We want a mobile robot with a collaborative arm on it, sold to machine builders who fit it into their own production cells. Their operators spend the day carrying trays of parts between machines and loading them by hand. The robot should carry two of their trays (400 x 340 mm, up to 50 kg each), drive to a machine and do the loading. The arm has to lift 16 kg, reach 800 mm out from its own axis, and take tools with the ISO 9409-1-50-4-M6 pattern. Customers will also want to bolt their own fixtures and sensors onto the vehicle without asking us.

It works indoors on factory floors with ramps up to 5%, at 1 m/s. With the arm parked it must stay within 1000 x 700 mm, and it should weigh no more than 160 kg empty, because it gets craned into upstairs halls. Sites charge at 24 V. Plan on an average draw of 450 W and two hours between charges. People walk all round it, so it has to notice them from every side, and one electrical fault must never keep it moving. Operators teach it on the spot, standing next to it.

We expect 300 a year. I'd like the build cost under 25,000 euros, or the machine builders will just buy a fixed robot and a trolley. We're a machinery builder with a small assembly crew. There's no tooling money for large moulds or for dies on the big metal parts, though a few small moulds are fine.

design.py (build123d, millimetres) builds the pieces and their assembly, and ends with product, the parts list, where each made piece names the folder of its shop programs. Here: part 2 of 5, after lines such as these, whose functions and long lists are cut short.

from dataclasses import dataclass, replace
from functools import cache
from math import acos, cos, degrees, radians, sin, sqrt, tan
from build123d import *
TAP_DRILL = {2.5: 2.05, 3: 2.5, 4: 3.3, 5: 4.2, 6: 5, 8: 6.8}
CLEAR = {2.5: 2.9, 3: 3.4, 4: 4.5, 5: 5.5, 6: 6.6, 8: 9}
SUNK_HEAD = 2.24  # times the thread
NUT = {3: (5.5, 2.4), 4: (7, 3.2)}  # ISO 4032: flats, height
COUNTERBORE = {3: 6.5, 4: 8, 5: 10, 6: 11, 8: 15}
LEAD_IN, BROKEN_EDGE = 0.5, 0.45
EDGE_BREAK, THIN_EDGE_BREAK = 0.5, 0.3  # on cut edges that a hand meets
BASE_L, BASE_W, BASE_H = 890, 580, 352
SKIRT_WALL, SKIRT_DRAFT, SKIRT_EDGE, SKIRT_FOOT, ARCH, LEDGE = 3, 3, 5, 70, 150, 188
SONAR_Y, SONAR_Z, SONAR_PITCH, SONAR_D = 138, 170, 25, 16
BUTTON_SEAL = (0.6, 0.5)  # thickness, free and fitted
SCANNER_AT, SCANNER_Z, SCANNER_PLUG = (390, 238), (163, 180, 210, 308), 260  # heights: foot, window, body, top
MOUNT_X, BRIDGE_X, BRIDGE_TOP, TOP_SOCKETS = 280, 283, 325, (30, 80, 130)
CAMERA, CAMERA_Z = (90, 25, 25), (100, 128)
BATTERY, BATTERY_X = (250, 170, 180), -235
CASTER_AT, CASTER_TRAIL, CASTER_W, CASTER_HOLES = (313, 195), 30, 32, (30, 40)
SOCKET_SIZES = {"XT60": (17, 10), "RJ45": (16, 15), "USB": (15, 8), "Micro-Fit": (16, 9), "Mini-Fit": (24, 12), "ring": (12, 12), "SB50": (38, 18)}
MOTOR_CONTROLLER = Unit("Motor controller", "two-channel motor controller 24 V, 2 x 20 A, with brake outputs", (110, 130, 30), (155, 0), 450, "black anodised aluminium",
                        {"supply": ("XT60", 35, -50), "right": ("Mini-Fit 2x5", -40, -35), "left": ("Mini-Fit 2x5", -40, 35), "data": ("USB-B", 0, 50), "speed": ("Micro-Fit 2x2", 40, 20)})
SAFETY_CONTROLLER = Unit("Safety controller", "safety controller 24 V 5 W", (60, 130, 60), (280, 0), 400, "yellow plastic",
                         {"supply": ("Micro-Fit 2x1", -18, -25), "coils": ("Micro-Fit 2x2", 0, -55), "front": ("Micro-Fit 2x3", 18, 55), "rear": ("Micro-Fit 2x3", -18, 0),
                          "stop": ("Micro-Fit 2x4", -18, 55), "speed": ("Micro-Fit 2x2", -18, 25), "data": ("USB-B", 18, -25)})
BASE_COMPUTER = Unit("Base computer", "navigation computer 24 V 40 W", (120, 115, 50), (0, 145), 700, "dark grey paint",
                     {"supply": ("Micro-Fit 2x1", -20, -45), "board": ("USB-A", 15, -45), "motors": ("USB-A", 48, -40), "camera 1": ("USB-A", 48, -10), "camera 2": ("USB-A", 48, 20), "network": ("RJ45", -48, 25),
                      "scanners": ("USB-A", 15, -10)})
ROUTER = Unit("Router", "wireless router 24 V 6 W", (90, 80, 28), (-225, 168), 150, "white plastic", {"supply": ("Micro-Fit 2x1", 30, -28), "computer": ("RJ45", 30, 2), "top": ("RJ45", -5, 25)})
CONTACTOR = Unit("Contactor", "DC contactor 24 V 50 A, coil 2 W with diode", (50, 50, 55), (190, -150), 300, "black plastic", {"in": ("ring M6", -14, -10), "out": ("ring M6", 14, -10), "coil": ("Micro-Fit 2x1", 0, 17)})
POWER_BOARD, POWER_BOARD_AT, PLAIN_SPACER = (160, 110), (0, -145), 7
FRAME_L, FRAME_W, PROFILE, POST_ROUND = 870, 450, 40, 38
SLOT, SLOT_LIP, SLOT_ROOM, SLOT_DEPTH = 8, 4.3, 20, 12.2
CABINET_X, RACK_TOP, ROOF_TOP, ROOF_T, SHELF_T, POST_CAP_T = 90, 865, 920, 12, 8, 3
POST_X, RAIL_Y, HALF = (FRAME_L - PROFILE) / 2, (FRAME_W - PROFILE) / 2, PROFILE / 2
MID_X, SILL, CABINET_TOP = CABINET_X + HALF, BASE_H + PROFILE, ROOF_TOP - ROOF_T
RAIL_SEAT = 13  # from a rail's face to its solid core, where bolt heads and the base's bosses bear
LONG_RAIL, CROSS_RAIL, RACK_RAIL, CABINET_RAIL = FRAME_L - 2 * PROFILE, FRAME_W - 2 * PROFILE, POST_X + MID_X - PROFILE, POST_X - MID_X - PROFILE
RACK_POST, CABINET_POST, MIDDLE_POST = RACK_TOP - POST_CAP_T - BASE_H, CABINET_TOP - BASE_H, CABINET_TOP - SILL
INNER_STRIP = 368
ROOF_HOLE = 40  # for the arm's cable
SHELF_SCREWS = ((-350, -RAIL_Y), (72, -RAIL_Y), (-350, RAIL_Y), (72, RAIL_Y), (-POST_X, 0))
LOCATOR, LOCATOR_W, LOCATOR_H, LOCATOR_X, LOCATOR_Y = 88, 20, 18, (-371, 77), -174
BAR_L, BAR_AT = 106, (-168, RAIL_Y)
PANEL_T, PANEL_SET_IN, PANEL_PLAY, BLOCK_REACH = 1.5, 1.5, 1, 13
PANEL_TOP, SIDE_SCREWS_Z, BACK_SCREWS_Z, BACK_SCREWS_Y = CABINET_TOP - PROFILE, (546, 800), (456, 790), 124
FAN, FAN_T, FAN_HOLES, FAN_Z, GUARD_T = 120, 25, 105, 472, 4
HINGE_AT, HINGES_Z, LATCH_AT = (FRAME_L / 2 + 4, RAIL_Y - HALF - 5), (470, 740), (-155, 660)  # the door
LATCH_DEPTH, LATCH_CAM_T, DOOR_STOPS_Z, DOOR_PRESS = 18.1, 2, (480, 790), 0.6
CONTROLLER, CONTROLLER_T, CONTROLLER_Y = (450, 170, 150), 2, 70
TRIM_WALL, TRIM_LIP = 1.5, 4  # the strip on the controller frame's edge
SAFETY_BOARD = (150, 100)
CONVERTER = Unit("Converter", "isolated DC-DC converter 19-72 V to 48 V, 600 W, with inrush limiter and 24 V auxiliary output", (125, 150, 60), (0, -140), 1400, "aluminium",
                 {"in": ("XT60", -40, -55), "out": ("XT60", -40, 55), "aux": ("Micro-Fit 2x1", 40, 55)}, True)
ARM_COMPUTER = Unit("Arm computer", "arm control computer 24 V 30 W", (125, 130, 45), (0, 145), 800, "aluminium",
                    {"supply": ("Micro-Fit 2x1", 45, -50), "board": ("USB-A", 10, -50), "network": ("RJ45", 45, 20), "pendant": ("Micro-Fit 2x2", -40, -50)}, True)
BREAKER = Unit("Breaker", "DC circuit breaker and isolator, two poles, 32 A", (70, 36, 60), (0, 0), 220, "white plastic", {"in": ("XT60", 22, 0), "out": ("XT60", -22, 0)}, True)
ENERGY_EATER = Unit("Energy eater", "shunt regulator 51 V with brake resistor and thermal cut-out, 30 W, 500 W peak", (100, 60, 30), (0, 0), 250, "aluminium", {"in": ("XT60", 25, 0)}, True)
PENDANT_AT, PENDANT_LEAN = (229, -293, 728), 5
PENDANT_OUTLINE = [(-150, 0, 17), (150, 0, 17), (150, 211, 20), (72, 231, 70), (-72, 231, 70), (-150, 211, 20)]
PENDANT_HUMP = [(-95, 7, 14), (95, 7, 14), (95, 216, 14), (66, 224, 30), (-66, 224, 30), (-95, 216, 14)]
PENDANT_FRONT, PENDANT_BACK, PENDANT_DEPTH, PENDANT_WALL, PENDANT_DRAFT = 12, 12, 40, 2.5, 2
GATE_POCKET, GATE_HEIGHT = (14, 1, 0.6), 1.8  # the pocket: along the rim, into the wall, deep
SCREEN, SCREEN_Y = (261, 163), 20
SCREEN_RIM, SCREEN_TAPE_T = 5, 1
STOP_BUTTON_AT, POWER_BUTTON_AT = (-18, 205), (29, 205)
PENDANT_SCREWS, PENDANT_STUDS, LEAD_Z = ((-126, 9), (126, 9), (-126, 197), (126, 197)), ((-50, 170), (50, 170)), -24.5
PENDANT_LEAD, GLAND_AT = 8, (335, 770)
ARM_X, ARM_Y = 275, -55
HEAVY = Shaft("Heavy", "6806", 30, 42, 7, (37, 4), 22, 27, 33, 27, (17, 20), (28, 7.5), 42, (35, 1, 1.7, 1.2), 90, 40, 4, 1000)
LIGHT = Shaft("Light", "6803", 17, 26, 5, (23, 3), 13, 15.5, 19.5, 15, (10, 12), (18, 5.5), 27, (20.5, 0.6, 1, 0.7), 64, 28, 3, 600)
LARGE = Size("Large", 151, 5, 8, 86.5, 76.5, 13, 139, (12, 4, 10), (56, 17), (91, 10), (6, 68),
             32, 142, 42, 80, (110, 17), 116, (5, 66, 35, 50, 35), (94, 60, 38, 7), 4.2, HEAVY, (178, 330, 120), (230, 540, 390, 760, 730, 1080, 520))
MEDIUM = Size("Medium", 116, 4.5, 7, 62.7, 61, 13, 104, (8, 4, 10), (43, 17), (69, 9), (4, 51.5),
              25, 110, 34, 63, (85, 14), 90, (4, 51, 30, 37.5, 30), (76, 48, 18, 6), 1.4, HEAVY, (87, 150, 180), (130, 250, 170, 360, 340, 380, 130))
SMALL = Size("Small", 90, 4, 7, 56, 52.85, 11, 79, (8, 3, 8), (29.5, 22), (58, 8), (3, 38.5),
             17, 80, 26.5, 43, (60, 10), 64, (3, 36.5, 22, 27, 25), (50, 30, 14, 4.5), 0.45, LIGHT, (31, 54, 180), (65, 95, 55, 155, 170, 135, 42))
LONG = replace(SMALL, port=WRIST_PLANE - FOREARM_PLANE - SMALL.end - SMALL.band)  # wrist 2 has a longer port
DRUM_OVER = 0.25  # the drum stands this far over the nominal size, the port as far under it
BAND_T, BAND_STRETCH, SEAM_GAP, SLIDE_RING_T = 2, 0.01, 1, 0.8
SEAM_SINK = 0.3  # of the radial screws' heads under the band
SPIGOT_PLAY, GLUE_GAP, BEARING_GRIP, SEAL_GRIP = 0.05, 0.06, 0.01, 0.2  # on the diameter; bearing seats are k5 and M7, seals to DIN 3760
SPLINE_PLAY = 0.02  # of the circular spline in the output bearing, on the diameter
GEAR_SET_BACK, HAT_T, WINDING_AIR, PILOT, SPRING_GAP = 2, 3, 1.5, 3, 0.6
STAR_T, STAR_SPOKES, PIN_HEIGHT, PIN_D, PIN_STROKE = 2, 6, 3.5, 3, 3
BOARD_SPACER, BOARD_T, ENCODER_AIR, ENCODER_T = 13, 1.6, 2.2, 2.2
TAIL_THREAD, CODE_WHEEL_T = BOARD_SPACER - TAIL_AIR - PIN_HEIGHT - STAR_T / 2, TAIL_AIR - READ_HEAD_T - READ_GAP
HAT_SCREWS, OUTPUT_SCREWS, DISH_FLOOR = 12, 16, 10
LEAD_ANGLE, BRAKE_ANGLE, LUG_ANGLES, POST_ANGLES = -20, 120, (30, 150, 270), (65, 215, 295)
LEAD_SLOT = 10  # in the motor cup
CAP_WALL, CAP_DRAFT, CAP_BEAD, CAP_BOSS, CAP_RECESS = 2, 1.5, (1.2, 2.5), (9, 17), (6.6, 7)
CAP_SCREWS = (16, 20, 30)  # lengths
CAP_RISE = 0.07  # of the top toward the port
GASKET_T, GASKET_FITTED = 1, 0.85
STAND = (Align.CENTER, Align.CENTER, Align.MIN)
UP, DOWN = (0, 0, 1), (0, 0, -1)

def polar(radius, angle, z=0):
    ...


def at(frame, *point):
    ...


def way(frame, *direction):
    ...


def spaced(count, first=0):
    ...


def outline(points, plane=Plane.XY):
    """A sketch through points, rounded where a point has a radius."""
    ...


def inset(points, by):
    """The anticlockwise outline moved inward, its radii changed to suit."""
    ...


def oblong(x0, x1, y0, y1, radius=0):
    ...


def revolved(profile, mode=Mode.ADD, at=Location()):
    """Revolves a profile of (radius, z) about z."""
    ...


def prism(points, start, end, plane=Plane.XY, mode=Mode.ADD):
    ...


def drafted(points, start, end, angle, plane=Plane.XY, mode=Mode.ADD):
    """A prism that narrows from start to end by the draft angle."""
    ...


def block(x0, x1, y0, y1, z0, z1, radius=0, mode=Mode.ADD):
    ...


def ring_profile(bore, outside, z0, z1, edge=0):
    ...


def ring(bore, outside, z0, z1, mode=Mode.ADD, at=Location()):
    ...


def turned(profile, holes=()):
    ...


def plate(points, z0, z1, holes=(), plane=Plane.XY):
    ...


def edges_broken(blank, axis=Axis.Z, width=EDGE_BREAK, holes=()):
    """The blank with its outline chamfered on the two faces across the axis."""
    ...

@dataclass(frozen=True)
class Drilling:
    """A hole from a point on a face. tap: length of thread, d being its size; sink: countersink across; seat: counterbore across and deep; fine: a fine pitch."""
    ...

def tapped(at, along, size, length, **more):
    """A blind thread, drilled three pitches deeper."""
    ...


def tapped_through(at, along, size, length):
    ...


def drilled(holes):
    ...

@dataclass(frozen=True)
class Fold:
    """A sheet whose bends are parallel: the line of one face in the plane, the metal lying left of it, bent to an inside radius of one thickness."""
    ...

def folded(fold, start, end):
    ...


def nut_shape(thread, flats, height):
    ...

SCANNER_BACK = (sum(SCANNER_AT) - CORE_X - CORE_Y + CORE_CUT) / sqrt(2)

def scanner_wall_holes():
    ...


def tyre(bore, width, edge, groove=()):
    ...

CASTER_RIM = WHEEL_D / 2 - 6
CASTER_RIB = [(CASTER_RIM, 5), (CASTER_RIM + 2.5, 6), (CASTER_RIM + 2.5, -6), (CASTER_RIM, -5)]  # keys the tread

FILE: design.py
def make_caster_wheel():
    half, r = CASTER_W / 2, CASTER_RIM
    side = [(6.03, half + 1.8), (14, half + 1.8), (18, half - 4), (r - 9, half - 4), (r - 5, half), (r, half)]
    return turned([(x, -z) for x, z in side] + CASTER_RIB[::-1] + side[::-1])


def make_caster_tyre():
    return tyre(2 * CASTER_RIM, CASTER_W, 5, CASTER_RIB)


# ======== Base: bought sensors and electrics


def scanner_holes():
    return [tapped((-SCANNER_BACK, 0, h.at[2]), (1, 0, 0), 5, 10) for h in scanner_wall_holes()[:2]]


def make_safety_scanner():
    foot, window, body, top = SCANNER_Z
    with BuildPart() as piece:
        revolved([(0, foot), (49, foot, 5), (49, window, 2), (44, window), (39, body), (0, body)])
        prism([(-SCANNER_BACK, -34, 3), (-20, -41, 20), (41, -41, 40), (41, 41, 40), (-20, 41, 20), (-SCANNER_BACK, 34, 3)], body, top)
        drilled(scanner_holes())
    return piece.part


def make_ultrasonic_sensor():
    with BuildPart() as piece:
        block(-23, 23, -9, 10, -11, -SKIRT_WALL - 0.17, 2)
        for side in (-1, 1):
            revolved([(0, -4), (SONAR_D / 2, -4), (SONAR_D / 2, 3), (SONAR_D / 2 - 1.5, 3), (SONAR_D / 2 - 1.5, 1), (0, 1)], at=Pos(side * SONAR_PITCH / 2, 0))
    return piece.part


def camera_holes():
    return [tapped((x, 0, 0), UP, 3, 6) for x in (-22.5, 22.5)]


def make_depth_camera():
    length, height, depth = CAMERA
    return plate(oblong(-length / 2, length / 2, -height / 2, height / 2, 10), 0, depth, camera_holes() + [Drilling((x, 0, depth), DOWN, 10, 1) for x in (-30, -8, 20, 33)])


def make_battery():
    length, width, height = BATTERY
    with BuildPart() as piece:
        block(-length / 2, length / 2, -width / 2, width / 2, 0, height, 8)
        block(85, 103, -19, 19, height, height + 8, 2)
    return piece.part


def ear_holes(u):
    return [tapped_through((x, 0, 0), UP, 4, 6) if u.tapped else Drilling((x, 0, 6), DOWN, CLEAR[4], 6) for x in (-u.size[0] / 2 - 6, u.size[0] / 2 + 6)]


def unit(u):
    length, width, height = u.size
    with BuildPart() as piece:
        block(-length / 2, length / 2, -width / 2, width / 2, 0, height, 4)
        block(-length / 2 - 12, length / 2 + 12, -12, 12, 0, 6, 4)
        for plug, x, y in u.sockets.values():
            a, b = next(size for kind, size in SOCKET_SIZES.items() if plug.startswith(kind))
            block(x - a / 2, x + a / 2, y - b / 2, y + b / 2, height, height + 4)
        drilled(ear_holes(u))
    return piece.part


def make_motor_controller():
    return unit(MOTOR_CONTROLLER)


def make_safety_controller():
    return unit(SAFETY_CONTROLLER)


def make_base_computer():
    return unit(BASE_COMPUTER)


def make_router():
    return unit(ROUTER)


def make_contactor():
    return unit(CONTACTOR)


def board_holes(size):
    return [Drilling((x * (size[0] / 2 - 5), y * (size[1] / 2 - 5), BOARD_T), DOWN, 3.2, BOARD_T) for x in (-1, 0, 1) for y in (-1, 1)]


def plain_board(size):
    return plate(oblong(-size[0] / 2, size[0] / 2, -size[1] / 2, size[1] / 2, 3), 0, BOARD_T, board_holes(size))


def make_power_board():
    return plain_board(POWER_BOARD)


def panel_part(thread, length, head):
    """A part that a nut holds in a panel: its face on z = 0, its thread below."""
    return turned([(0, -length), (thread / 2, -length), (thread / 2, 0), *head, (0, head[-1][1])])


def make_power_socket():
    return panel_part(22, 18, [(13.5, 0), (13.5, 3), (11, 3), (11, 8)])


def make_stop_socket():
    return panel_part(22, 18, [(13.5, 0), (13.5, 3), (6, 3), (6, 8)])


def make_network_socket():
    return panel_part(22, 18, [(13.5, 0), (13.5, 8)])


def make_charge_socket():
    return panel_part(22, 18, [(15, 0), (15, 6), (10, 6), (10, 1)])


def make_battery_switch():
    with BuildPart() as piece:
        add(panel_part(22, 24, [(20, 0), (20, 8, 2)]))
        block(-18, 18, -4, 4, 8, 24, 3)
    return piece.part


def make_power_button():
    return panel_part(16, 16, [(9.5, 0), (9, 2), (6.5, 2), (6.5, 1.4)])


def make_button_seal():
    return turned(ring_profile(16, 19, 0, BUTTON_SEAL[0]))


def make_panel_nut():
    return nut_shape(22, 26, 4)


def make_small_panel_nut():
    return nut_shape(16, 19, 3)


# ======== Rack and cabinet


def quarter_turns(points, count):
    for _ in range(count):
        points = [(-y, x, *r) for x, y, *r in points]
    return points


def slot_outline():
    """The slot in the face that looks along x."""
    half = [(HALF, SLOT / 2, 0.6), (HALF - SLOT_LIP, SLOT / 2), (HALF - SLOT_LIP, SLOT_ROOM / 2), (HALF - 7, SLOT_ROOM / 2), (HALF - SLOT_DEPTH, SLOT_ROOM / 2 + 7 - SLOT_DEPTH)]
    return [(x, -y, *r) for x, y, *r in half] + half[::-1]


@cache
def profile_section(rounded):
    void, crescent = oblong(12.7, 17.7, 12.7, 17.7, 1.5), [(-11, 12, 1), (-5, 7.5, 1), (4, 8, 0.6), (-4, 14, 5), (-11, 16.5, 1)]
    if rounded:
        edge = [(HALF, HALF, POST_ROUND), (-HALF, HALF, 1.5), *quarter_turns(slot_outline(), 2), (-HALF, -HALF, 4), *quarter_turns(slot_outline(), 3), (HALF, -HALF, 1.5)]
        voids = [quarter_turns(void, 2), crescent, [(y, x, r) for x, y, r in crescent[::-1]]]
    else:
        edge, voids = [p for k in range(4) for p in quarter_turns(slot_outline() + [(HALF, HALF, 4)], k)], [quarter_turns(void, k) for k in range(4)]
    with BuildSketch() as section:
        add(outline(edge))
        add([outline(v) for v in voids], mode=Mode.SUBTRACT)
        Circle(TAP_DRILL[8] / 2, mode=Mode.SUBTRACT)
    return section.sketch


def profile(length, rounded=False, holes=()):
    with BuildPart() as piece:
        extrude(profile_section(rounded), length, dir=UP)
        drilled(holes)
    return piece.part


def long_rail_holes():
    """Two bolts down into the base, one screw up into the middle post, and the seats of the base's bosses."""
    return [Drilling((side * HALF, 0, x + LONG_RAIL / 2), (-side, 0, 0), CLEAR[8], depth, seat=(d, RAIL_SEAT))
            for x, side, d, depth in ((-MOUNT_X, 1, 14, HALF), (MOUNT_X, 1, 14, HALF), (MID_X, -1, 14, PROFILE), (-MOUNT_X, -1, 17, HALF), (MOUNT_X, -1, 17, HALF))]


def post_threads(length, both=False):
    return [tapped_through((0, 0, length), DOWN, 8, 30)] + [tapped_through((0, 0, 0), UP, 8, 30)] * both


def make_long_rail():
    return profile(LONG_RAIL, holes=long_rail_holes())


def make_cross_rail():
    return profile(CROSS_RAIL)


def make_rack_rail():
    return profile(RACK_RAIL)


def make_cabinet_rail():
    return profile(CABINET_RAIL)


def make_middle_post():
    return profile(MIDDLE_POST, holes=post_threads(MIDDLE_POST, True))


def make_rack_post():
    return profile(RACK_POST, True)


def make_cabinet_post():
    with BuildPart() as piece:
        add(profile(CABINET_POST, True, post_threads(CABINET_POST)))
        r, centre = POST_ROUND, Pos(HALF - POST_ROUND, HALF - POST_ROUND)
        for end, inward in ((0, 1), (CABINET_POST, -1)):
            revolved([(r - EDGE_BREAK - 1, end - inward), (r + 1, end - inward), (r + 1, end + inward * (EDGE_BREAK + 1))], Mode.SUBTRACT, centre * Rot(0, 0, 225))
    return piece.part


def make_post_cap():
    with BuildPart() as piece:
        prism([(HALF, HALF, POST_ROUND), (-HALF, HALF, 1.5), (-HALF, -HALF, 4), (HALF, -HALF, 1.5)], 0, POST_CAP_T)
        fillet(piece.faces().sort_by(Axis.Z)[-1].edges(), 1)
        r = TAP_DRILL[8] / 2 + 0.04  # the barbs, as the bore bends them
        revolved([(0, -12), *(p for z in (-12, -8, -4) for p in ((r - 0.8, z), (r, z + 2), (r, z + 3.5), (r - 0.8, z + 3.5))), (r - 0.8, 0), (0, 0)])
    return piece.part


def slot_strip(length):
    """A cover strip with two barbed legs; x points out of the slot."""
    w = SLOT / 2 - 0.05
    half = [(0, w), (-SLOT_LIP, w), (-SLOT_LIP - 0.1, w + 0.45), (-SLOT_LIP - 1.6, w - 0.2), (-SLOT_LIP - 1.6, w - 1), (-1.2, w - 1)]
    return plate(half + [(x, -y) for x, y in half[::-1]], 0, length)


def make_long_strip():
    return slot_strip(LONG_RAIL)


def make_cross_strip():
    return slot_strip(CROSS_RAIL)


def make_rack_strip():
    return slot_strip(RACK_RAIL)


def make_cabinet_strip():
    return slot_strip(CABINET_RAIL)


def make_post_strip():
    return slot_strip(MIDDLE_POST)


def make_inner_strip():
    return slot_strip(INNER_STRIP)


def slot_foot(start, end, plane=Plane.YZ, top=0):
    """The tee that lies in a slot under the face z = 0, along x."""
    neck, wing = SLOT / 2 - 0.1, 7
    prism([(-wing, -9.5), (wing, -9.5), (wing, -SLOT_LIP), (neck, -SLOT_LIP), (neck, top), (-neck, top), (-neck, -SLOT_LIP), (-wing, -SLOT_LIP)], start, end, plane)


def make_slot_connector():
    with BuildPart() as piece:
        slot_foot(0, 26)
        slot_foot(-9.5, 26, Plane((0, 0, 0), (0, -1, 0), UP))
        drilled([Drilling((16, 0, 0), DOWN, 4, 3), Drilling((0, 0, 16), (-1, 0, 0), 4, 3)])
    return piece.part


def slot_nut_holes():
    return [tapped_through((0, 0, -1), DOWN, 5, 8.5)]


def make_slot_nut():
    with BuildPart() as piece:
        slot_foot(-9, 9, top=-1)
        drilled(slot_nut_holes())
    return piece.part


PANEL_BACK = HALF - PANEL_SET_IN - PANEL_T  # from the middle of a slot


def panel_block_holes():
    return [tapped((0, PANEL_BACK, BLOCK_REACH), (0, -1, 0), 5, 12)]


def make_panel_block():
    with BuildPart() as piece:
        slot_foot(-10, 10)
        block(-10, 10, -8, PANEL_BACK, 0, 22, 2)
        drilled(panel_block_holes())
    return piece.part


def locator_frames():
    return [Pos(LOCATOR_X[0], LOCATOR_Y), Pos(LOCATOR_X[1], LOCATOR_Y) * Rot(0, 0, 90)]


def locator_outline():
    return [(0, 0, 2), (LOCATOR, 0, 2), (LOCATOR, LOCATOR_W, 2), (LOCATOR_W, LOCATOR_W, 5.5), (LOCATOR_W, LOCATOR, 2), (0, LOCATOR, 2)]


def corner_locator_holes():
    return [tapped((x, y, 0), UP, 5, 12) for x, y in ((LOCATOR - 18, LOCATOR_W / 2), (LOCATOR_W / 2, LOCATOR - 18))]


def bar_outline():
    return oblong(-BAR_L / 2, BAR_L / 2, -LOCATOR_W / 2, LOCATOR_W / 2, 2)


def bar_locator_holes():
    return [Drilling((x, 0, LOCATOR_H), DOWN, CLEAR[5], LOCATOR_H, seat=(COUNTERBORE[5], 3.5)) for x in (-30, 30)]


LOCATOR_BEVEL = 1.5


def locator(points, holes):
    with BuildPart() as piece:
        prism(points, 0, LOCATOR_H)
        chamfer(piece.faces().sort_by(Axis.Z)[-1].edges(), LOCATOR_BEVEL)
        drilled(holes)
    return piece.part


def make_corner_locator():
    return locator(locator_outline(), corner_locator_holes())


def make_bar_locator():
    return locator(bar_outline(), bar_locator_holes())


def shelf_outline():
    x0, x1, y, notch = -FRAME_L / 2, CABINET_X - 1.5, FRAME_W / 2, PROFILE + 3
    half = [(x0, notch - y, 2), (x0 + notch, notch - y, 5.5), (x0 + notch, -y, 2), (x1, -y, 2)]
    return half + [(a, -b, r) for a, b, r in half[::-1]]


def shelf_holes():
    return ([Drilling((x, y, SHELF_T), DOWN, CLEAR[5], SHELF_T, sink=SUNK_HEAD * 5) for x, y in SHELF_SCREWS]
            + [Drilling((*at(frame, *h.at)[:2], SHELF_T), DOWN, CLEAR[5], SHELF_T) for frame in locator_frames() for h in corner_locator_holes()]
            + [Drilling((BAR_AT[0] + h.at[0], BAR_AT[1], SHELF_T), DOWN, CLEAR[5], SHELF_T) for h in bar_locator_holes()])


def make_rack_deck():
    return plate(shelf_outline(), 0, SHELF_T, shelf_holes())


def roof_outline():
    return [(CABINET_X, -FRAME_W / 2, 3), (FRAME_L / 2, -FRAME_W / 2, 16), (FRAME_L / 2, FRAME_W / 2, 16), (CABINET_X, FRAME_W / 2, 3)]


def roof_holes():
    under_foot = lambda h: (ARM_X + h.at[0], ARM_Y + h.at[1], ROOF_T)
    return ([Drilling((x, y, ROOF_T), DOWN, CLEAR[8], ROOF_T, seat=(14, 8), sink=14 + 2 * EDGE_BREAK) for x in (MID_X, POST_X) for y in (-RAIL_Y, RAIL_Y)]
            + [tapped_through(under_foot(h), DOWN, 8, ROOF_T) for h in foot_holes()[:4]] + [Drilling(under_foot(h), DOWN, 7.97, ROOF_T, ream=True) for h in foot_holes()[4:]]
            + [Drilling((ARM_X, ARM_Y, ROOF_T), DOWN, ROOF_HOLE, ROOF_T, sink=ROOF_HOLE + 2 * EDGE_BREAK)])


def make_roof_plate():
    cable = roof_holes()[-1]
    return edges_broken(plate(roof_outline(), 0, ROOF_T), holes=[*roof_holes(), replace(cable, at=(*cable.at[:2], 0), along=UP)])


# Panels are drawn as seen from outside, y being the height above the floor and z = 0 their outer face
PANEL_MIDDLE = (MID_X + POST_X) / 2
SIDE_PANELS = [Plane((PANEL_MIDDLE, side * (FRAME_W / 2 - PANEL_SET_IN), 0), (-side, 0, 0), (0, side, 0)).location for side in (-1, 1)]
BACK_PANEL = Plane((CABINET_X + PANEL_SET_IN, 0, 0), (0, -1, 0), (-1, 0, 0)).location
DOOR = Plane((FRAME_L / 2 - PANEL_SET_IN, 0, 0), (0, 1, 0), (1, 0, 0)).location


def panel_hole(x, y, d):
    return Drilling((x, y, 0), DOWN, d, PANEL_T)


def panel_outline(width, hinge_gap=0):
    return oblong(PANEL_PLAY - width / 2, width / 2 - PANEL_PLAY - hinge_gap, SILL + PANEL_PLAY, PANEL_TOP - PANEL_PLAY, 2)


def panel(width, holes):
    return plate(panel_outline(width), -PANEL_T, 0, holes)


def side_panel_holes():
    return [panel_hole(side * (CABINET_RAIL / 2 - BLOCK_REACH), z, 6) for side in (-1, 1) for z in SIDE_SCREWS_Z]


def fan_holes(z=0, depth=PANEL_T):
    return [Drilling((x * FAN_HOLES / 2, y * FAN_HOLES / 2, z), DOWN, CLEAR[4], depth) for x in (-1, 1) for y in (-1, 1)]


def vent_holes():
    return [panel_hole(h.at[0], FAN_Z + h.at[1], h.d) for h in fan_holes()] + [panel_hole(0, FAN_Z, FAN - 6)]


def hanger_screws():
    return [panel_hole(PENDANT_AT[0] - PANEL_MIDDLE + x, 825, CLEAR[4]) for x in (-65, 65)]


def make_fan_panel():
    return panel(CABINET_RAIL, side_panel_holes() + vent_holes() + hanger_screws() + [panel_hole(GLAND_AT[0] - PANEL_MIDDLE, GLAND_AT[1], 20.5)])


def make_vent_panel():
    return panel(CABINET_RAIL, side_panel_holes() + vent_holes())


def back_panel_holes():
    return [panel_hole(side * (CROSS_RAIL / 2 - BLOCK_REACH), z, 6) for side in (-1, 1) for z in BACK_SCREWS_Z] + [panel_hole(side * BACK_SCREWS_Y, SILL + BLOCK_REACH, 6) for side in (-1, 1)]


def make_back_panel():
    return panel(CROSS_RAIL, back_panel_holes())


def hinge_leaf_holes():
    return [tapped_through((-5.5, -22, z), (1, 0, 0), 4, 5) for z in (-8, 8)]


def door_outline():
    return panel_outline(CROSS_RAIL, 10)


def door_hinge_holes():
    return [panel_hole(HINGE_AT[1] + h.at[1], z + h.at[2], CLEAR[4]) for z in HINGES_Z for h in hinge_leaf_holes()]


def door_blank():
    return plate(door_outline(), -PANEL_T, 0, door_hinge_holes() + [panel_hole(*LATCH_AT, 22.5)])


def make_door():
    return edges_broken(door_blank(), width=THIN_EDGE_BREAK)


def make_hinge_block():
    with BuildPart() as piece:
        slot_foot(-26, 26, Plane((POST_X - HINGE_AT[0], 5, 0), (-1, 0, 0), UP))
        block(-34, -6, 1, 5, -26, 26)
        for z0, z1 in ((-26, -15.1), (15.1, 26)):
            prism([(-7, -4.5), (4.5, -4.5, 4), (4.5, 5, 4), (-7, 5)], z0, z1)
        ring(0, 4, -16, 16)
    return piece.part


def make_hinge_leaf():
    with BuildPart() as piece:
        block(-5.5, -0.5, -30, -2, -15, 15)
        ring(0, 9, -15, 15)
        ring(0, 4.06, -15, 15, Mode.SUBTRACT)
        drilled(hinge_leaf_holes())
    return piece.part


def make_latch_body():
    with BuildPart() as piece:
        revolved([(5.03, -16), (11, -16), (11, 0), (14, 0), (13, 4), (5.03, 4)])
        prism([(-2, -2), (9, -2), (9, 9, 9), (-2, 9)], 0.5, 4, mode=Mode.SUBTRACT)
    return piece.part


def latch_knob_holes():
    return [tapped((0, 0, 0.2 - LATCH_DEPTH), UP, 4, 9)]


def make_latch_knob():
    with BuildPart() as piece:
        ring(0, 10, LATCH_CAM_T - LATCH_DEPTH, 5)
        block(-15, 15, -6, 6, 4.1, 16, 3)
        block(0, 8.5, -2, 2, 1, 5)
        block(-3, 3, -3, 3, 0.2 - LATCH_DEPTH, 0)
        drilled(latch_knob_holes())
    return piece.part


def make_latch_cam():
    with BuildPart() as piece:
        block(-37, 9, -8, 8, -LATCH_DEPTH, LATCH_CAM_T - LATCH_DEPTH, 4)
        block(-3, 3, -3, 3, -LATCH_DEPTH, 0, mode=Mode.SUBTRACT)
        lip = SLOT / 2 - HALF + PANEL_SET_IN  # the ramp draws the door onto its stops
        prism([(-7, LATCH_CAM_T - LATCH_DEPTH), (7, LATCH_CAM_T - LATCH_DEPTH), (1.5, lip), (-1.5, lip)], -35, -27, Plane.YZ)
    return piece.part


def make_door_stop():
    w, face = SLOT / 2 - 0.05, PANEL_BACK + DOOR_PRESS
    foot = [(w, 0), (w, -SLOT_LIP), (w + 0.8, -SLOT_LIP), (w - 1, -8)]
    return plate(foot[::-1] + [(face, 0), (face, 12, 1), (-8, 12, 2), (-8, 0)] + [(-y, z) for y, z in foot], -20, 20, plane=Plane.YZ)


def make_fan():
    with BuildPart() as piece:
        block(-FAN / 2, FAN / 2, -FAN / 2, FAN / 2, -FAN_T, 0, 6)
        ring(44, FAN - 4, -FAN_T, 0, Mode.SUBTRACT)
        for a in spaced(7):
            prism([(-12, -21), (-10.5, -21), (12, -4), (10.5, -4)], 17, FAN / 2 - 2, Plane(Rot(0, 0, a) * Plane.YZ.location))
        drilled(fan_holes(0, FAN_T))
    return piece.part


def make_fan_guard():
    with BuildPart() as piece:
        with BuildSketch():
            RectangleRounded(FAN, FAN, 5)
            for r in range(57, 14, -7):
                Circle(r, mode=Mode.SUBTRACT)
                Circle(r - 5)
            for a in (0, 45, 90, 135):
                Rectangle(FAN - 3, 2.5, rotation=a)
        extrude(amount=GUARD_T)
        drilled(fan_holes(GUARD_T, GUARD_T))
    return piece.part


def make_nut(d):
    return nut_shape(d, *NUT[d])


def make_lead_gland():
    return cable_gland(PENDANT_LEAD, 6)


# The arm controller's frame: x across, y up from its middle, z out from the inside of its back
CONTROLLER_FRAME = Plane((MID_X + HALF + CONTROLLER_T, CONTROLLER_Y, (BASE_H + CABINET_TOP) / 2), (0, 1, 0), (1, 0, 0)).location
CONTROLLER_FOLD = Fold(tuple((x * CONTROLLER[1] / 2, z - CONTROLLER_T) for x, z in ((-1, CONTROLLER[2]), (-1, 0), (1, 0), (1, CONTROLLER[2]))), CONTROLLER_T, Plane.XZ)
BREAKER_FRAME = Plane((-CONTROLLER[1] / 2, -40, 110), (0, -1, 0), (-1, 0, 0)).location
EATER_FRAME = Plane((-CONTROLLER[1] / 2, -170, 75), UP, (-1, 0, 0)).location  # in the fan's stream


def controller_holes():
    return [Drilling((x, side * (CABINET_TOP - BASE_H - PROFILE) / 2, 0), DOWN, 6, CONTROLLER_T) for x in (-50, 50) for side in (-1, 1)]


def controller_post_holes():
    return [Drilling((*h.at[:2], -CONTROLLER_T), UP, CLEAR[3], CONTROLLER_T) for h in board_holes(SAFETY_BOARD)]


def make_controller_frame():
    height, width, depth = CONTROLLER
    reach = (CABINET_TOP - BASE_H) / 2 - 8
    with BuildPart() as piece:
        folded(CONTROLLER_FOLD, -height / 2, height / 2)
        block(-65, 65, -reach, reach, -CONTROLLER_T, 0, 6)
        for y in range(40, 200, 25):
            prism(oblong(y, y + 10, 30, depth - 30, 4), -width, width, Plane.YZ, Mode.SUBTRACT)
        drilled(controller_holes() + controller_post_holes() + [Drilling((u.at[0] + h.at[0], u.at[1], 0), DOWN, CLEAR[4], CONTROLLER_T) for u in (CONVERTER, ARM_COMPUTER) for h in ear_holes(u)]
                + [Drilling(tuple(at(frame, *h.at)), (1, 0, 0), CLEAR[4], CONTROLLER_T) for u, frame in ((BREAKER, BREAKER_FRAME), (ENERGY_EATER, EATER_FRAME)) for h in ear_holes(u)])
    return piece.part


def make_frame_edge_trim():
    """On the edge that the supply leads pass on their way to and from the breaker"""
    height, width, depth = CONTROLLER
    x, edge = -width / 2, depth - CONTROLLER_T
    with BuildPart() as piece:
        block(x - TRIM_WALL, x + CONTROLLER_T + TRIM_WALL, -height / 2, height / 2, edge - TRIM_LIP, edge + TRIM_WALL)
        block(x, x + CONTROLLER_T, -height / 2, height / 2, edge - TRIM_LIP, edge, mode=Mode.SUBTRACT)
    return piece.part


def make_converter():
    return unit(CONVERTER)


def make_arm_computer():
    return unit(ARM_COMPUTER)


def make_breaker():
    return unit(BREAKER)


def make_energy_eater():
    return unit(ENERGY_EATER)


def make_safety_board():
    return plain_board(SAFETY_BOARD)


# ======== Teach pendant

PENDANT = Pos(*PENDANT_AT) * Rot(90 - PENDANT_LEAN, 0, 0)
LEAD_FRAME = Pos(0, PENDANT_HUMP[0][1] - LEAD_Z * tan(radians(PENDANT_DRAFT)), LEAD_Z) * Rot(90 + PENDANT_DRAFT, 0, 0)


def tray(points, depth, edge, under):
    """A drafted body from z = 0 to depth with a rounded edge, so far under its outside."""
    with BuildPart() as body:
        drafted(inset(points, under), 0, depth - under if depth > 0 else depth + under, PENDANT_DRAFT)
        fillet(body.faces().sort_by(Axis.Z)[-1 if depth > 0 else 0].edges(), edge - under)
    return body.part


def pendant_front_skin(under):
    return tray(PENDANT_OUTLINE, PENDANT_FRONT, 7, under)


def pendant_back_skin(under):
    with BuildPart() as skin:
        add([tray(PENDANT_OUTLINE, -PENDANT_BACK, 4, under), tray(PENDANT_HUMP, -PENDANT_DEPTH, 4, under)])
        ledge = skin.faces().filter_by(Axis.Z).sort_by(Axis.Z)[1]
        fillet(ledge.inner_wires()[0].edges(), PENDANT_WALL / 2 + under)
    return skin.part


def gate_pocket(side, outward=1):
    """In the rim of a shell, at its lower edge: it keeps the gate's vestige off the other shell"""
    width, reach, depth = GATE_POCKET
    with BuildPart() as pocket:
        drafted(oblong(-width / 2, width / 2, -outward, reach), 0, side * depth, 5)
    return pocket.part


def gate_land(side):
    """The flat over the pocket, to which the gate is trimmed"""
    width, reach, depth = GATE_POCKET
    block(1 - width / 2, width / 2 - 1, 0, reach, *sorted((0, side * (depth + GATE_HEIGHT + 0.2))))
    add(gate_pocket(side), mode=Mode.SUBTRACT)


def screen_outline(over):
    return oblong(-SCREEN[0] / 2 - over, SCREEN[0] / 2 + over, SCREEN_Y - over, SCREEN_Y + SCREEN[1] + over, 2)


def make_pendant_front():
    inside = PENDANT_FRONT - PENDANT_WALL
    with BuildPart() as piece:
        add(pendant_front_skin(0))
        add(pendant_front_skin(PENDANT_WALL), mode=Mode.SUBTRACT)
        gate_land(1)
        prism(screen_outline(0), inside, PENDANT_FRONT, mode=Mode.SUBTRACT)
        drilled([Drilling((*place, PENDANT_FRONT), DOWN, d, PENDANT_WALL) for place, d in ((STOP_BUTTON_AT, 22.4), (POWER_BUTTON_AT, 16.4))])
        for x, y in PENDANT_SCREWS:
            revolved([(1.2, 0), (2.9, 0), (3.05, inside + 0.5), (0, inside + 0.5), (0, inside - 0.5), (1.1, inside - 0.5)], at=Pos(x, y))
    return piece.part


def pendant_lead_hole():
    return Drilling(tuple(at(LEAD_FRAME, 0, 0, 0.1)), tuple(way(LEAD_FRAME, *DOWN)), 16.5, PENDANT_WALL + 1)


def pendant_back_moulding():
    inside = PENDANT_WALL - PENDANT_BACK
    with BuildPart() as piece:
        add(pendant_back_skin(0))
        add(pendant_back_skin(PENDANT_WALL), mode=Mode.SUBTRACT)
        gate_land(-1)
        for x, y in PENDANT_SCREWS:
            revolved([(1.8, 0), (3.4, 0), (3.55, inside - 0.5), (1.7, inside - 0.5), (1.7, inside)], at=Pos(x, y))
        drilled([Drilling((x, y, -PENDANT_BACK), UP, 3.4, PENDANT_WALL) for x, y in PENDANT_SCREWS] + [Drilling((x, y, -PENDANT_DEPTH), UP, 4.3, PENDANT_WALL) for x, y in PENDANT_STUDS])
    return piece.part


def make_pendant_back():
    with BuildPart() as piece:
        add(pendant_back_moulding())
        drilled([pendant_lead_hole()])
    return piece.part


def make_screen_tape():
    with BuildPart() as piece:
        prism(screen_outline(SCREEN_RIM), 0, SCREEN_TAPE_T)
        prism(screen_outline(0), 0, SCREEN_TAPE_T, mode=Mode.SUBTRACT)
    return piece.part


def make_touch_screen():
    inside = PENDANT_FRONT - PENDANT_WALL
    with BuildPart() as piece:
        prism(screen_outline(SCREEN_RIM), inside - 8, inside - SCREEN_TAPE_T)
        prism(screen_outline(-0.4), inside - SCREEN_TAPE_T, inside + 1.5)
        block(30, 85, 110, 170, -14, inside - 8, 3)  # its controller
    return piece.part


def make_stop_button():
    return panel_part(22, 30, [(20, 0), (20, 2), (14, 7)])


def make_stop_button_head():
    return turned([(0, 7), (10, 7), (10, 12), (15, 12), (15, 26, 4), (0, 27)])


def make_lead_sleeve():
    with BuildPart() as piece:
        revolved([(0, -8), (8, -8), (8, 0), (9.5, 0), (9.5, 12), (7, 16), (5.2, 70), (0, 70)])
        ring(0, PENDANT_LEAD, -8, 70, Mode.SUBTRACT)
    return piece.part


def make_pendant_stud():
    return turned([(0, -7), (2, -7), (2, 0), (STUD_NECK / 2, 0), (STUD_NECK / 2, 3), (KEYHOLE_D / 2 - 0.5, 3), (KEYHOLE_D / 2 - 0.5, 5), (0, 5)])


HANGER_STEP, KEYHOLE_RISE, KEYHOLE_D, STUD_NECK = 848, 12, 15, 8
HANGER_FOLD = Fold(((PANEL_SET_IN - FRAME_W / 2, 812), (PANEL_SET_IN - FRAME_W / 2, HANGER_STEP),
                    (PENDANT_AT[1] + (PENDANT_DEPTH + 2.5) / cos(radians(PENDANT_LEAN)) + (HANGER_STEP - PENDANT_AT[2]) * tan(radians(PENDANT_LEAN)), HANGER_STEP),
                    tuple(at(PENDANT, 0, PENDANT_STUDS[0][1] + KEYHOLE_RISE + KEYHOLE_D, -PENDANT_DEPTH - 2.5)[1:])), 2, Plane.YZ)


def make_pendant_hanger():
    with BuildPart() as piece:
        folded(HANGER_FOLD, PENDANT_AT[0] - 80, PENDANT_AT[0] + 80)
        for x, y in PENDANT_STUDS:
            r = STUD_NECK / 2
            prism([(x - r - 0.3, y - r, r), (x + r + 0.3, y - r, r), (x + r + 0.3, y + KEYHOLE_RISE), (x - r - 0.3, y + KEYHOLE_RISE)], -PENDANT_DEPTH - 4, -PENDANT_DEPTH, Plane(PENDANT), Mode.SUBTRACT)
            ring(0, KEYHOLE_D, -PENDANT_DEPTH - 4, -PENDANT_DEPTH, Mode.SUBTRACT, PENDANT * Pos(x, y + KEYHOLE_RISE))
        drilled([Drilling(tuple(at(SIDE_PANELS[0], *h.at)), (0, -1, 0), h.d, HANGER_FOLD.t) for h in hanger_screws()])
    return piece.part


# ======== Arm: seams. A seam's origin is on the shoulder of the port, and its z points out of the port


def port_frame(distance):
    return Pos(distance, 0, 0) * Rot(0, 90, 0)


def seam_holes(j, frame=Location(), in_spigot=False):
    """The radial screws under a band: countersunk in the port's lip, tapped in the spigot"""
    count, d, length = j.seam
    z, holes = (j.band - SEAM_GAP) / 2, []
    for a in spaced(count, 180 / count):
        inward = tuple(way(frame, *polar(-1, a)))
        if in_spigot:
            holes.append(tapped(tuple(at(frame, *polar(j.spigot / 2, a, z))), inward, d, length - (j.lip - j.spigot) / 2 + 1.5))
        else:
            holes.append(Drilling(tuple(at(frame, *polar(j.lip / 2, a, z))), inward, CLEAR[d], (j.lip - j.spigot) / 2 + 1, sink=SUNK_HEAD * d + 2 * SEAM_SINK))
    return holes


def throat(j):
    return j.spigot / 2 - 3


def cut_socket(j, frame):
    """Turns the end of a port into a lip, with the band's seat outside and the spigot's inside."""
    top, r = j.band - SEAM_GAP, j.spigot / 2
    revolved([(0, 0), (r, 0), (r, top - LEAD_IN), (r + LEAD_IN, top), (j.lip / 2, top), (j.lip / 2, 0), (j.d / 2 + 9, 0), (j.d / 2 + 9, 40), (0, 40)], Mode.SUBTRACT, frame)


def band(j):
    bore = j.lip / 2 * (1 - BAND_STRETCH)
    return turned([(bore, 0), (j.d / 2, 0, 0.5), (j.d / 2, j.band - 0.2, 0.5), (bore, j.band - 0.2)])

def make_large_band():
    return band(LARGE)


def make_medium_band():
    return band(MEDIUM)


def make_small_band():
    return band(SMALL)


def slide_ring(j):
    return turned(ring_profile(j.spigot + 0.6, j.lip - 0.4, 0, SLIDE_RING_T))


def make_large_slide_ring():
    return slide_ring(LARGE)


def make_medium_slide_ring():
    return slide_ring(MEDIUM)


def make_small_slide_ring():
    return slide_ring(SMALL)


# ======== Arm: housings and caps


def rim_plane(j, lift=0):
    return Plane(Pos(0, 0, j.rim[0]) * Rot(0, -j.rim[1], 0)).offset(lift)


def rim_height(j, x):
    return j.rim[0] + x * tan(radians(j.rim[1]))


def cap_angles(j):
    return spaced(j.cap_screws[0], 180 / j.cap_screws[0])


@cache
def housing_skin(j):
    """Drum and port with their blend, all three ends over length."""
    with BuildPart() as skin:
        Cylinder(j.outside, 2 * j.end + 40, rotation=(0, 0, 180))
        with Locations(Plane.YZ):
            Cylinder(j.d / 2 - DRUM_OVER, j.port + j.band + 10, align=STAND, rotation=(0, 0, 90))
        fillet(skin.edges().filter_by(GeomType.BSPLINE), j.blend)
    return skin.part


@cache
def housing_room(j):
    """The cast hollow round the motor cup, open to the cap and to the port"""
    bore = j.d / 2 - DRUM_OVER - j.wall
    with BuildPart() as room:
        revolved([(0, -j.port), (bore, -j.port), (bore, -9), (throat(j), -5), (throat(j), 40), (0, 40)], at=port_frame(j.port))
        ring(0, 2 * j.outside - 1, -2 * j.end, j.floor, Mode.SUBTRACT, Rot(0, 0, 180))
        revolved([(0, j.floor), (j.inside, j.floor), (j.inside, j.cap[0] + 20), (0, j.cap[0] + 20)], at=Rot(0, 0, 180))
        revolved([(0, j.floor), (j.cup + 1.5, j.floor), (j.cup, j.floor + 1.5), (j.cup, j.cup_top), (0, j.cup_top)], Mode.SUBTRACT)
        for a in LUG_ANGLES:
            ring(0, 2 * j.shaft.screw + 2, j.floor, j.cup_top, Mode.SUBTRACT, Pos(*polar(j.lug, a)))
        for a in cap_angles(j):
            r, half = j.cap_screws[1], CAP_BOSS[0] / 2
            prism([(r - half, -half, half), (j.outside - 1, -half), (j.outside - 1, half), (r - half, half, half)], rim_height(j, polar(r, a)[0]) - CAP_BOSS[1], j.cap[0] + 20, Plane(Rot(0, 0, a)), Mode.SUBTRACT)
    return room.part


def housing_bores(j):
    """From the output end: gear, seal, bearing, end winding and stator, each as diameter, from, to"""
    s = j.shaft
    return [(j.gear_d + SPIGOT_PLAY, -j.end, j.gear_seat), (s.seal[0], j.gear_seat, j.floor - s.width), (s.race - BEARING_GRIP, j.floor - s.width, j.floor),
            (j.motor[0] - 2, j.floor, j.stack), (j.motor[0] + GLUE_GAP, j.stack, j.cup_top)]


def gear_seat_holes(j):
    d, radius = j.gear_screws[:2]
    return [tapped_through(polar(radius, a, j.gear_seat), UP, d, j.floor - j.gear_seat) for a in spaced(HAT_SCREWS, 180 / HAT_SCREWS)]


def lug_holes(j):
    return [tapped(polar(j.lug, a, j.cup_top), DOWN, j.shaft.screw, 7.5) for a in LUG_ANGLES]


def cap_seat(j, angle):
    """Height of the face under a cap screw's head."""
    x = polar(j.cap_screws[1], angle)[0]
    return round(min(j.cap[0] - CAP_RISE * (j.d / 2 - x) - CAP_RECESS[1], rim_height(j, x) + CAP_SCREWS[-1] - 6))


def cap_screw_length(j, angle):
    return next(n for n in CAP_SCREWS if n >= cap_seat(j, angle) - rim_height(j, polar(j.cap_screws[1], angle)[0]) + 5.5)


def rim_holes(j):
    """Spot-faced, since the rim slopes."""
    spots = [polar(j.cap_screws[1], a) for a in cap_angles(j)]
    return [tapped((x, y, rim_height(j, x) + 1.2), DOWN, 3, 13, seat=(5, 2.4)) for x, y, _ in spots]


def housing(j):
    bores = housing_bores(j)
    with BuildPart() as piece:
        add(housing_skin(j))
        split(bisect_by=rim_plane(j), keep=Keep.BOTTOM)
        split(bisect_by=Plane.XY.offset(-j.end))
        add(housing_room(j), mode=Mode.SUBTRACT)
        steps = [(d / 2, z) for d, *ends in bores for z in ends]
        (r0, z0), (r1, z1) = steps[0], steps[-1]
        revolved([(0, z0), (r0 + LEAD_IN, z0), (r0, z0 + LEAD_IN), *steps[1:-1], (r1, z1 - LEAD_IN), (r1 + LEAD_IN, z1), (0, z1)], Mode.SUBTRACT)
        prism(oblong(0, j.cup + 1, -LEAD_SLOT / 2, LEAD_SLOT / 2), j.stack + j.motor[2], j.cup_top, Plane(Rot(0, 0, LEAD_ANGLE)), Mode.SUBTRACT)
        cut_socket(j, port_frame(j.port))
        drilled(gear_seat_holes(j) + lug_holes(j) + rim_holes(j) + seam_holes(j, port_frame(j.port)))
    return piece.part


def make_large_housing():
    return housing(LARGE)


def make_medium_housing():
    return housing(MEDIUM)


def make_small_housing():
    return housing(SMALL)


def make_long_housing():
    return housing(LONG)


@cache
def cap_skin(j, under=0):
    """A drafted drum with a sloping top, so far under the cap's outside."""
    low, high, r = rim_height(j, -j.outside) - 6, j.cap[0] + 5, j.outside + 0.4 - under
    with BuildPart() as skin:
        revolved([(0, low), (r, low), (r - (high - low) * tan(radians(CAP_DRAFT)), high), (0, high)], at=Rot(0, 0, cap_angles(j)[0] if under else 0))
        split(bisect_by=Plane(Pos(0, 0, j.cap[0] - CAP_RISE * j.d / 2) * Rot(0, -degrees(CAP_RISE), 0)).offset(-under), keep=Keep.BOTTOM)
        fillet(skin.faces().sort_by(Axis.Z)[-1].edges(), j.cap[1] - under)
    return skin.part


def notch_outline(j, under):
    r, half = j.cap_screws[1], CAP_RECESS[0] / 2
    return inset([(r - half, -half, half - 0.2), (r + 15, -half), (r + 15, half), (r - half, half, half - 0.2)], -under)


def cap_notch(j, angle, under=0):
    """The recess over a cap screw, reaching so far into the wall."""
    with BuildPart() as notch:
        drafted(notch_outline(j, under), cap_seat(j, angle) - under, j.cap[0] + 1, -CAP_DRAFT, Plane(Rot(0, 0, angle)))
    return notch.part


def cap(j):
    r, low = j.cap_screws[1], rim_height(j, -j.outside) - 7
    with BuildPart() as room:
        add(cap_skin(j, CAP_WALL))
        roots = []
        for a in cap_angles(j):
            drafted(notch_outline(j, 1.9), j.cap[0], low, 0.6, Plane(Rot(0, 0, a)), Mode.SUBTRACT)
            roots += room.edges(Select.NEW).filter_by_position(Axis.Z, low + CAP_WALL, j.cap[0])
        fillet(roots, CAP_WALL / 2)  # where the screws' bosses meet wall and top
    with BuildPart() as piece:
        bead = j.outside + CAP_BEAD[0] + 0.5
        revolved([(0, low), (bead, low), (bead - (j.cap[0] - low) * tan(radians(1)), j.cap[0]), (0, j.cap[0])])
        split(bisect_by=rim_plane(j, GASKET_FITTED + CAP_BEAD[1]), keep=Keep.BOTTOM)
        fillet(piece.faces().sort_by(Axis.Z)[-1].edges(), 1)
        add(cap_skin(j))
        add(room.part, mode=Mode.SUBTRACT)
        for a in cap_angles(j):
            seat = cap_seat(j, a)
            add(cap_notch(j, a), mode=Mode.SUBTRACT)
            revolved([(0, low), (2.6 + (seat - low) * tan(radians(0.6)), low), (2.6, seat - CAP_WALL), (CLEAR[3] / 2, seat - CAP_WALL), (CLEAR[3] / 2, seat), (0, seat)], Mode.SUBTRACT, Pos(*polar(r, a)))
        split(bisect_by=rim_plane(j, GASKET_FITTED))
    return piece.part


def make_large_cap():
    return cap(LARGE)


def make_medium_cap():
    return cap(MEDIUM)


def make_small_cap():
    return cap(SMALL)


def gasket(j):
    stretch = 1 / cos(radians(j.rim[1]))
    spots = [(x * stretch, y) for x, y, _ in (polar(j.cap_screws[1], a) for a in cap_angles(j))]
    with BuildPart() as piece:
        with BuildSketch():
            Ellipse(j.outside * stretch, j.outside)
            Ellipse(j.inside * stretch, j.inside, mode=Mode.SUBTRACT)
            with Locations(*spots):
                Circle(CAP_BOSS[0] / 2)
                Circle(2.2, mode=Mode.SUBTRACT)
        extrude(amount=GASKET_T)
    return piece.part


def make_large_gasket():
    return gasket(LARGE)


def make_medium_gasket():
    return gasket(MEDIUM)


def make_small_gasket():
    return gasket(SMALL)


# ======== Arm: inside a joint


def output_angles(j):
    return spaced(OUTPUT_SCREWS, 180 / OUTPUT_SCREWS)


def output_flange_profile(j):
    r, top, (bore, tube), pilot = (j.spigot - SPIGOT_PLAY) / 2, j.band + GEAR_SET_BACK, j.shaft.tube, (j.spline[0] + SPIGOT_PLAY) / 2
    seat, dish = (tube + GLUE_GAP) / 2, j.teeth_d / 2 - 1
    return [(bore / 2 + 1.5, 0), (r - LEAD_IN, 0), (r, LEAD_IN), (r, top + 2), (pilot + LEAD_IN, top + 2), (pilot, top + 2 - LEAD_IN), (pilot, top), (dish, top), (dish, DISH_FLOOR),
            (seat + LEAD_IN, DISH_FLOOR), (seat, DISH_FLOOR - LEAD_IN), (seat, 2), (bore / 2, 2), (bore / 2, 1.5)]


def output_flange_holes(j):
    d = j.gear_screws[0]
    return [Drilling(polar(j.gear_screws[3], a), UP, CLEAR[d], j.band + GEAR_SET_BACK, seat=(COUNTERBORE[d], d + 0.5)) for a in output_angles(j)]


def output_flange(j):
    return turned(output_flange_profile(j), output_flange_holes(j) + seam_holes(j, in_spigot=True))


def make_large_output_flange():
    return output_flange(LARGE)


def make_medium_output_flange():
    return output_flange(MEDIUM)


def make_small_output_flange():
    return output_flange(SMALL)


def cable_tube_length(j):
    return j.end + j.band - 2 + j.board - ENCODER_AIR


def cable_tube(j):
    return turned(ring_profile(*j.shaft.tube, 0, cable_tube_length(j)))


def make_large_cable_tube():
    return cable_tube(LARGE)


def make_medium_cable_tube():
    return cable_tube(MEDIUM)


def make_small_cable_tube():
    return cable_tube(SMALL)


def nose_end(j):
    """Where the wave generator meets the shaft's shoulder."""
    return j.gear_face + j.spline[1] + 2


def rotor_shaft_profile(j):
    s, c, z0, z1 = j.shaft, 0.3, j.gear_face + 1, j.tail_end
    nose, seat, middle, tail = s.nose / 2, (s.seat + BEARING_GRIP) / 2, s.middle / 2, s.tail / 2
    return [(s.bore / 2, z0), (nose - c, z0), (nose, z0 + c), (nose, nose_end(j)), (seat - c, nose_end(j)), (seat, nose_end(j) + 1), (seat, j.floor), (middle, j.floor), (middle, j.stack - 2),
            (middle + 1.5, j.stack - 2), (middle + 1.5, j.stack), (middle, j.stack), (middle, j.rear - c), (middle - c, j.rear), (seat, j.rear), (seat, j.star - c), (seat - c, j.star),
            (tail, j.star), (tail, z1 - c), (tail - c, z1), (s.bore / 2, z1)]


def shaft_flat(s):
    """From the axis to the flat that drives the wave generator."""
    return s.nose / 2 - (s.nose - s.bore) / 6


def rotor_shaft(j):
    with BuildPart() as piece:
        revolved(rotor_shaft_profile(j))
        block(shaft_flat(j.shaft), j.shaft.nose, -j.shaft.nose, j.shaft.nose, j.gear_face, nose_end(j) - 2, mode=Mode.SUBTRACT)
    return piece.part


def make_large_rotor_shaft():
    return rotor_shaft(LARGE)


def make_medium_rotor_shaft():
    return rotor_shaft(MEDIUM)


def make_small_rotor_shaft():
    return rotor_shaft(SMALL)


def rear_flange_profile(j):
    s, top = j.shaft, j.deck - j.rear
    pilot, r, race = j.motor[0] / 2, j.lug + 4, s.race / 2
    return [(race + LEAD_IN, 0), (pilot - LEAD_IN, 0), (pilot, LEAD_IN), (pilot, PILOT), (r, PILOT), (r, top - 0.3), (r - 0.3, top), (s.seat / 2 + 2.5, top),
            (s.seat / 2 + 2.5, s.width + SPRING_GAP), (race, s.width + SPRING_GAP), (race, LEAD_IN)]


def brake_frame(j):
    """On the rear flange at the solenoid's nose, x pointing outward."""
    return Rot(0, 0, BRAKE_ANGLE) * Pos(j.shaft.star / 2 + 1.5, 0, 0)


def solenoid_holes():
    return [Drilling((6, y, 1.5), DOWN, CLEAR[2.5], 1.5) for y in (-8.5, 8.5)]


def rear_flange_holes(j):
    top = j.deck - j.rear
    return ([Drilling(polar(j.lug, a, top), DOWN, CLEAR[j.shaft.screw], top - PILOT) for a in LUG_ANGLES]
            + [tapped_through(polar(j.shaft.board_posts, a, top), DOWN, 3, top if j.shaft.board_posts < j.motor[0] / 2 else top - PILOT) for a in POST_ANGLES]
            + [tapped_through(tuple(at(brake_frame(j), *h.at[:2], top)), DOWN, 2.5, top) for h in solenoid_holes()])


def rear_flange(j):
    return turned(rear_flange_profile(j), rear_flange_holes(j))


def make_large_rear_flange():
    return rear_flange(LARGE)


def make_medium_rear_flange():
    return rear_flange(MEDIUM)


def make_small_rear_flange():
    return rear_flange(SMALL)


def brake_star(s):
    """Held by friction alone, so that it slips when the pin catches a running motor. Its nut sets it to 5 N m at base and shoulder, 2.5 at the elbow and 0.8 at the wrists."""
    with BuildPart() as piece:
        with BuildSketch():
            Circle(s.star / 2 - PIN_STROKE)
            with PolarLocations(s.star / 2 - 3, STAR_SPOKES, 180 / STAR_SPOKES):
                RectangleRounded(6, 3, 0.8)
            Circle(s.tail / 2 + 0.15, mode=Mode.SUBTRACT)
        extrude(amount=STAR_T)
    return piece.part


def make_heavy_brake_star():
    return brake_star(HEAVY)


def make_light_brake_star():
    return brake_star(LIGHT)


def brake_nut_profile(s, bore):
    """A ring nut, cupped for the motor's encoder ring."""
    floor, hub, r, cup = TAIL_THREAD - s.clutch[3], s.tail / 2 + 1.5, s.star / 2 + 0.5, (s.star - 1 + GLUE_GAP) / 2
    return [(bore / 2, 0), (hub, 0), (hub, 0.7), (r, 0.7), (r, floor + 2), (cup + 0.3, floor + 2), (cup, floor + 1.7), (cup, floor), (bore / 2, floor)]


def brake_nut_holes(s):
    """For a pin spanner."""
    floor = TAIL_THREAD - s.clutch[3]
    return [Drilling(polar((s.tail + s.star) / 4, a, floor), DOWN, 2, floor) for a in spaced(2)]


def brake_nut(s):
    return turned(brake_nut_profile(s, s.tail), brake_nut_holes(s))


def make_heavy_brake_nut():
    return brake_nut(HEAVY)


def make_light_brake_nut():
    return brake_nut(LIGHT)


def drive_board_holes(s):
    return [Drilling(polar(s.board_posts, a, BOARD_T), DOWN, 3.2, BOARD_T) for a in POST_ANGLES]


def drive_board(s):
    return turned(ring_profile(s.tube[0], s.board, 0, BOARD_T), drive_board_holes(s))


def make_heavy_drive_board():
    return drive_board(HEAVY)


def make_light_drive_board():
    return drive_board(LIGHT)


def outer_ring_holes(j):
    z = j.gear_face + j.spline[1] + 1
    return [Drilling((*h.at[:2], z), UP, CLEAR[h.d], j.gear_seat - z) for h in gear_seat_holes(j)]


def inner_ring_holes(j):
    return [tapped_through(polar(j.gear_screws[3], a, j.gear_face + j.spline[1]), UP, j.gear_screws[0], j.gear_length - j.spline[1] - HAT_T - 1) for a in output_angles(j)]


def flexspline(j):
    r, z0, z1 = j.teeth_d / 2, j.gear_face + 1, j.gear_seat
    return turned([(r - 0.6, z0), (r, z0), (r, z1 - 1.6), (j.race / 2, z1 - 1.6), (j.race / 2, z1 - HAT_T), (j.gear_d / 2, z1 - HAT_T), (j.gear_d / 2, z1), (j.race / 2, z1), (j.race / 2, z1 - 1), (r - 0.6, z1 - 1)], outer_ring_holes(j))


def make_large_flexspline():
    return flexspline(LARGE)


def make_medium_flexspline():
    return flexspline(MEDIUM)


def make_small_flexspline():
    return flexspline(SMALL)


def circular_spline(j):
    return turned(ring_profile(j.teeth_d + 0.4, j.spline[0], j.gear_face, j.gear_face + j.spline[1], BROKEN_EDGE), [Drilling(h.at, DOWN, CLEAR[h.d], j.spline[1]) for h in inner_ring_holes(j)])


def make_large_circular_spline():
    return circular_spline(LARGE)


def make_medium_circular_spline():
    return circular_spline(MEDIUM)


def make_small_circular_spline():
    return circular_spline(SMALL)


def wave_generator(j):
    r, hub, z0 = j.teeth_d / 2 - 0.8, (j.shaft.nose + GLUE_GAP) / 2, j.gear_face + 1
    with BuildPart() as piece:
        revolved([(hub, z0), (r, z0), (r, z0 + j.spline[1] - 3), (hub + 4, z0 + j.spline[1] - 3), (hub + 4, nose_end(j)), (hub, nose_end(j), BROKEN_EDGE)])
        block(shaft_flat(j.shaft) + 0.02, hub + 1, -hub / 2, hub / 2, z0, nose_end(j) - 2.5)
    return piece.part


def make_large_wave_generator():
    return wave_generator(LARGE)


def make_medium_wave_generator():
    return wave_generator(MEDIUM)


def make_small_wave_generator():
    return wave_generator(SMALL)


def output_bearing_outer(j):
    return turned(ring_profile(j.race + 0.1, j.gear_d, j.gear_face + j.spline[1] + 1, j.gear_seat - HAT_T), outer_ring_holes(j))


def make_large_output_bearing_outer():
    return output_bearing_outer(LARGE)


def make_medium_output_bearing_outer():
    return output_bearing_outer(MEDIUM)


def make_small_output_bearing_outer():
    return output_bearing_outer(SMALL)


def output_bearing_inner(j):
    """Its rim centres the circular spline, and with it the output flange."""
    bore, r, rim, z0, z1 = (j.teeth_d + 3) / 2, (j.race - 0.1) / 2, (j.spline[0] + SPLINE_PLAY) / 2, j.gear_face + j.spline[1], j.gear_seat - HAT_T - 1
    return turned([(bore, z0), (rim, z0), (rim, z0 - PILOT), (r, z0 - PILOT), (r, z1), (bore, z1)], inner_ring_holes(j))


def make_large_output_bearing_inner():
    return output_bearing_inner(LARGE)


def make_medium_output_bearing_inner():
    return output_bearing_inner(MEDIUM)


def make_small_output_bearing_inner():
    return output_bearing_inner(SMALL)


def motor_stator(j):
    stator, rotor, stack, winding = j.motor
    with BuildPart() as piece:
        ring(rotor + 1, stator, j.stack, j.stack + stack)
        ring(rotor + 3, stator - 4, j.stack - winding, j.stack + stack + winding)
    return piece.part


def make_large_motor_stator():
    return motor_stator(LARGE)


def make_medium_motor_stator():
    return motor_stator(MEDIUM)


def make_small_motor_stator():
    return motor_stator(SMALL)


def motor_rotor(j):
    return turned(ring_profile(j.shaft.middle + GLUE_GAP, j.motor[1], j.stack, j.stack + j.motor[2], BROKEN_EDGE))


def make_large_motor_rotor():
    return motor_rotor(LARGE)


def make_medium_motor_rotor():
    return motor_rotor(MEDIUM)


def make_small_motor_rotor():
    return motor_rotor(SMALL)


def bearing_ring(s, seat, play):
    r, z = s.seat / 2 + 1.5 + play, s.width / 2
    return turned([(seat / 2, 0, BROKEN_EDGE), (r, 0), (r, z - 1.3), (r + 1.3, z), (r, z + 1.3), (r, s.width), (seat / 2, s.width, BROKEN_EDGE)])


def bearing_inner(s):
    return bearing_ring(s, s.seat, 0)


def make_heavy_bearing_inner():
    return bearing_inner(HEAVY)


def make_light_bearing_inner():
    return bearing_inner(LIGHT)


def bearing_outer(s):
    return bearing_ring(s, s.race, 0.06)
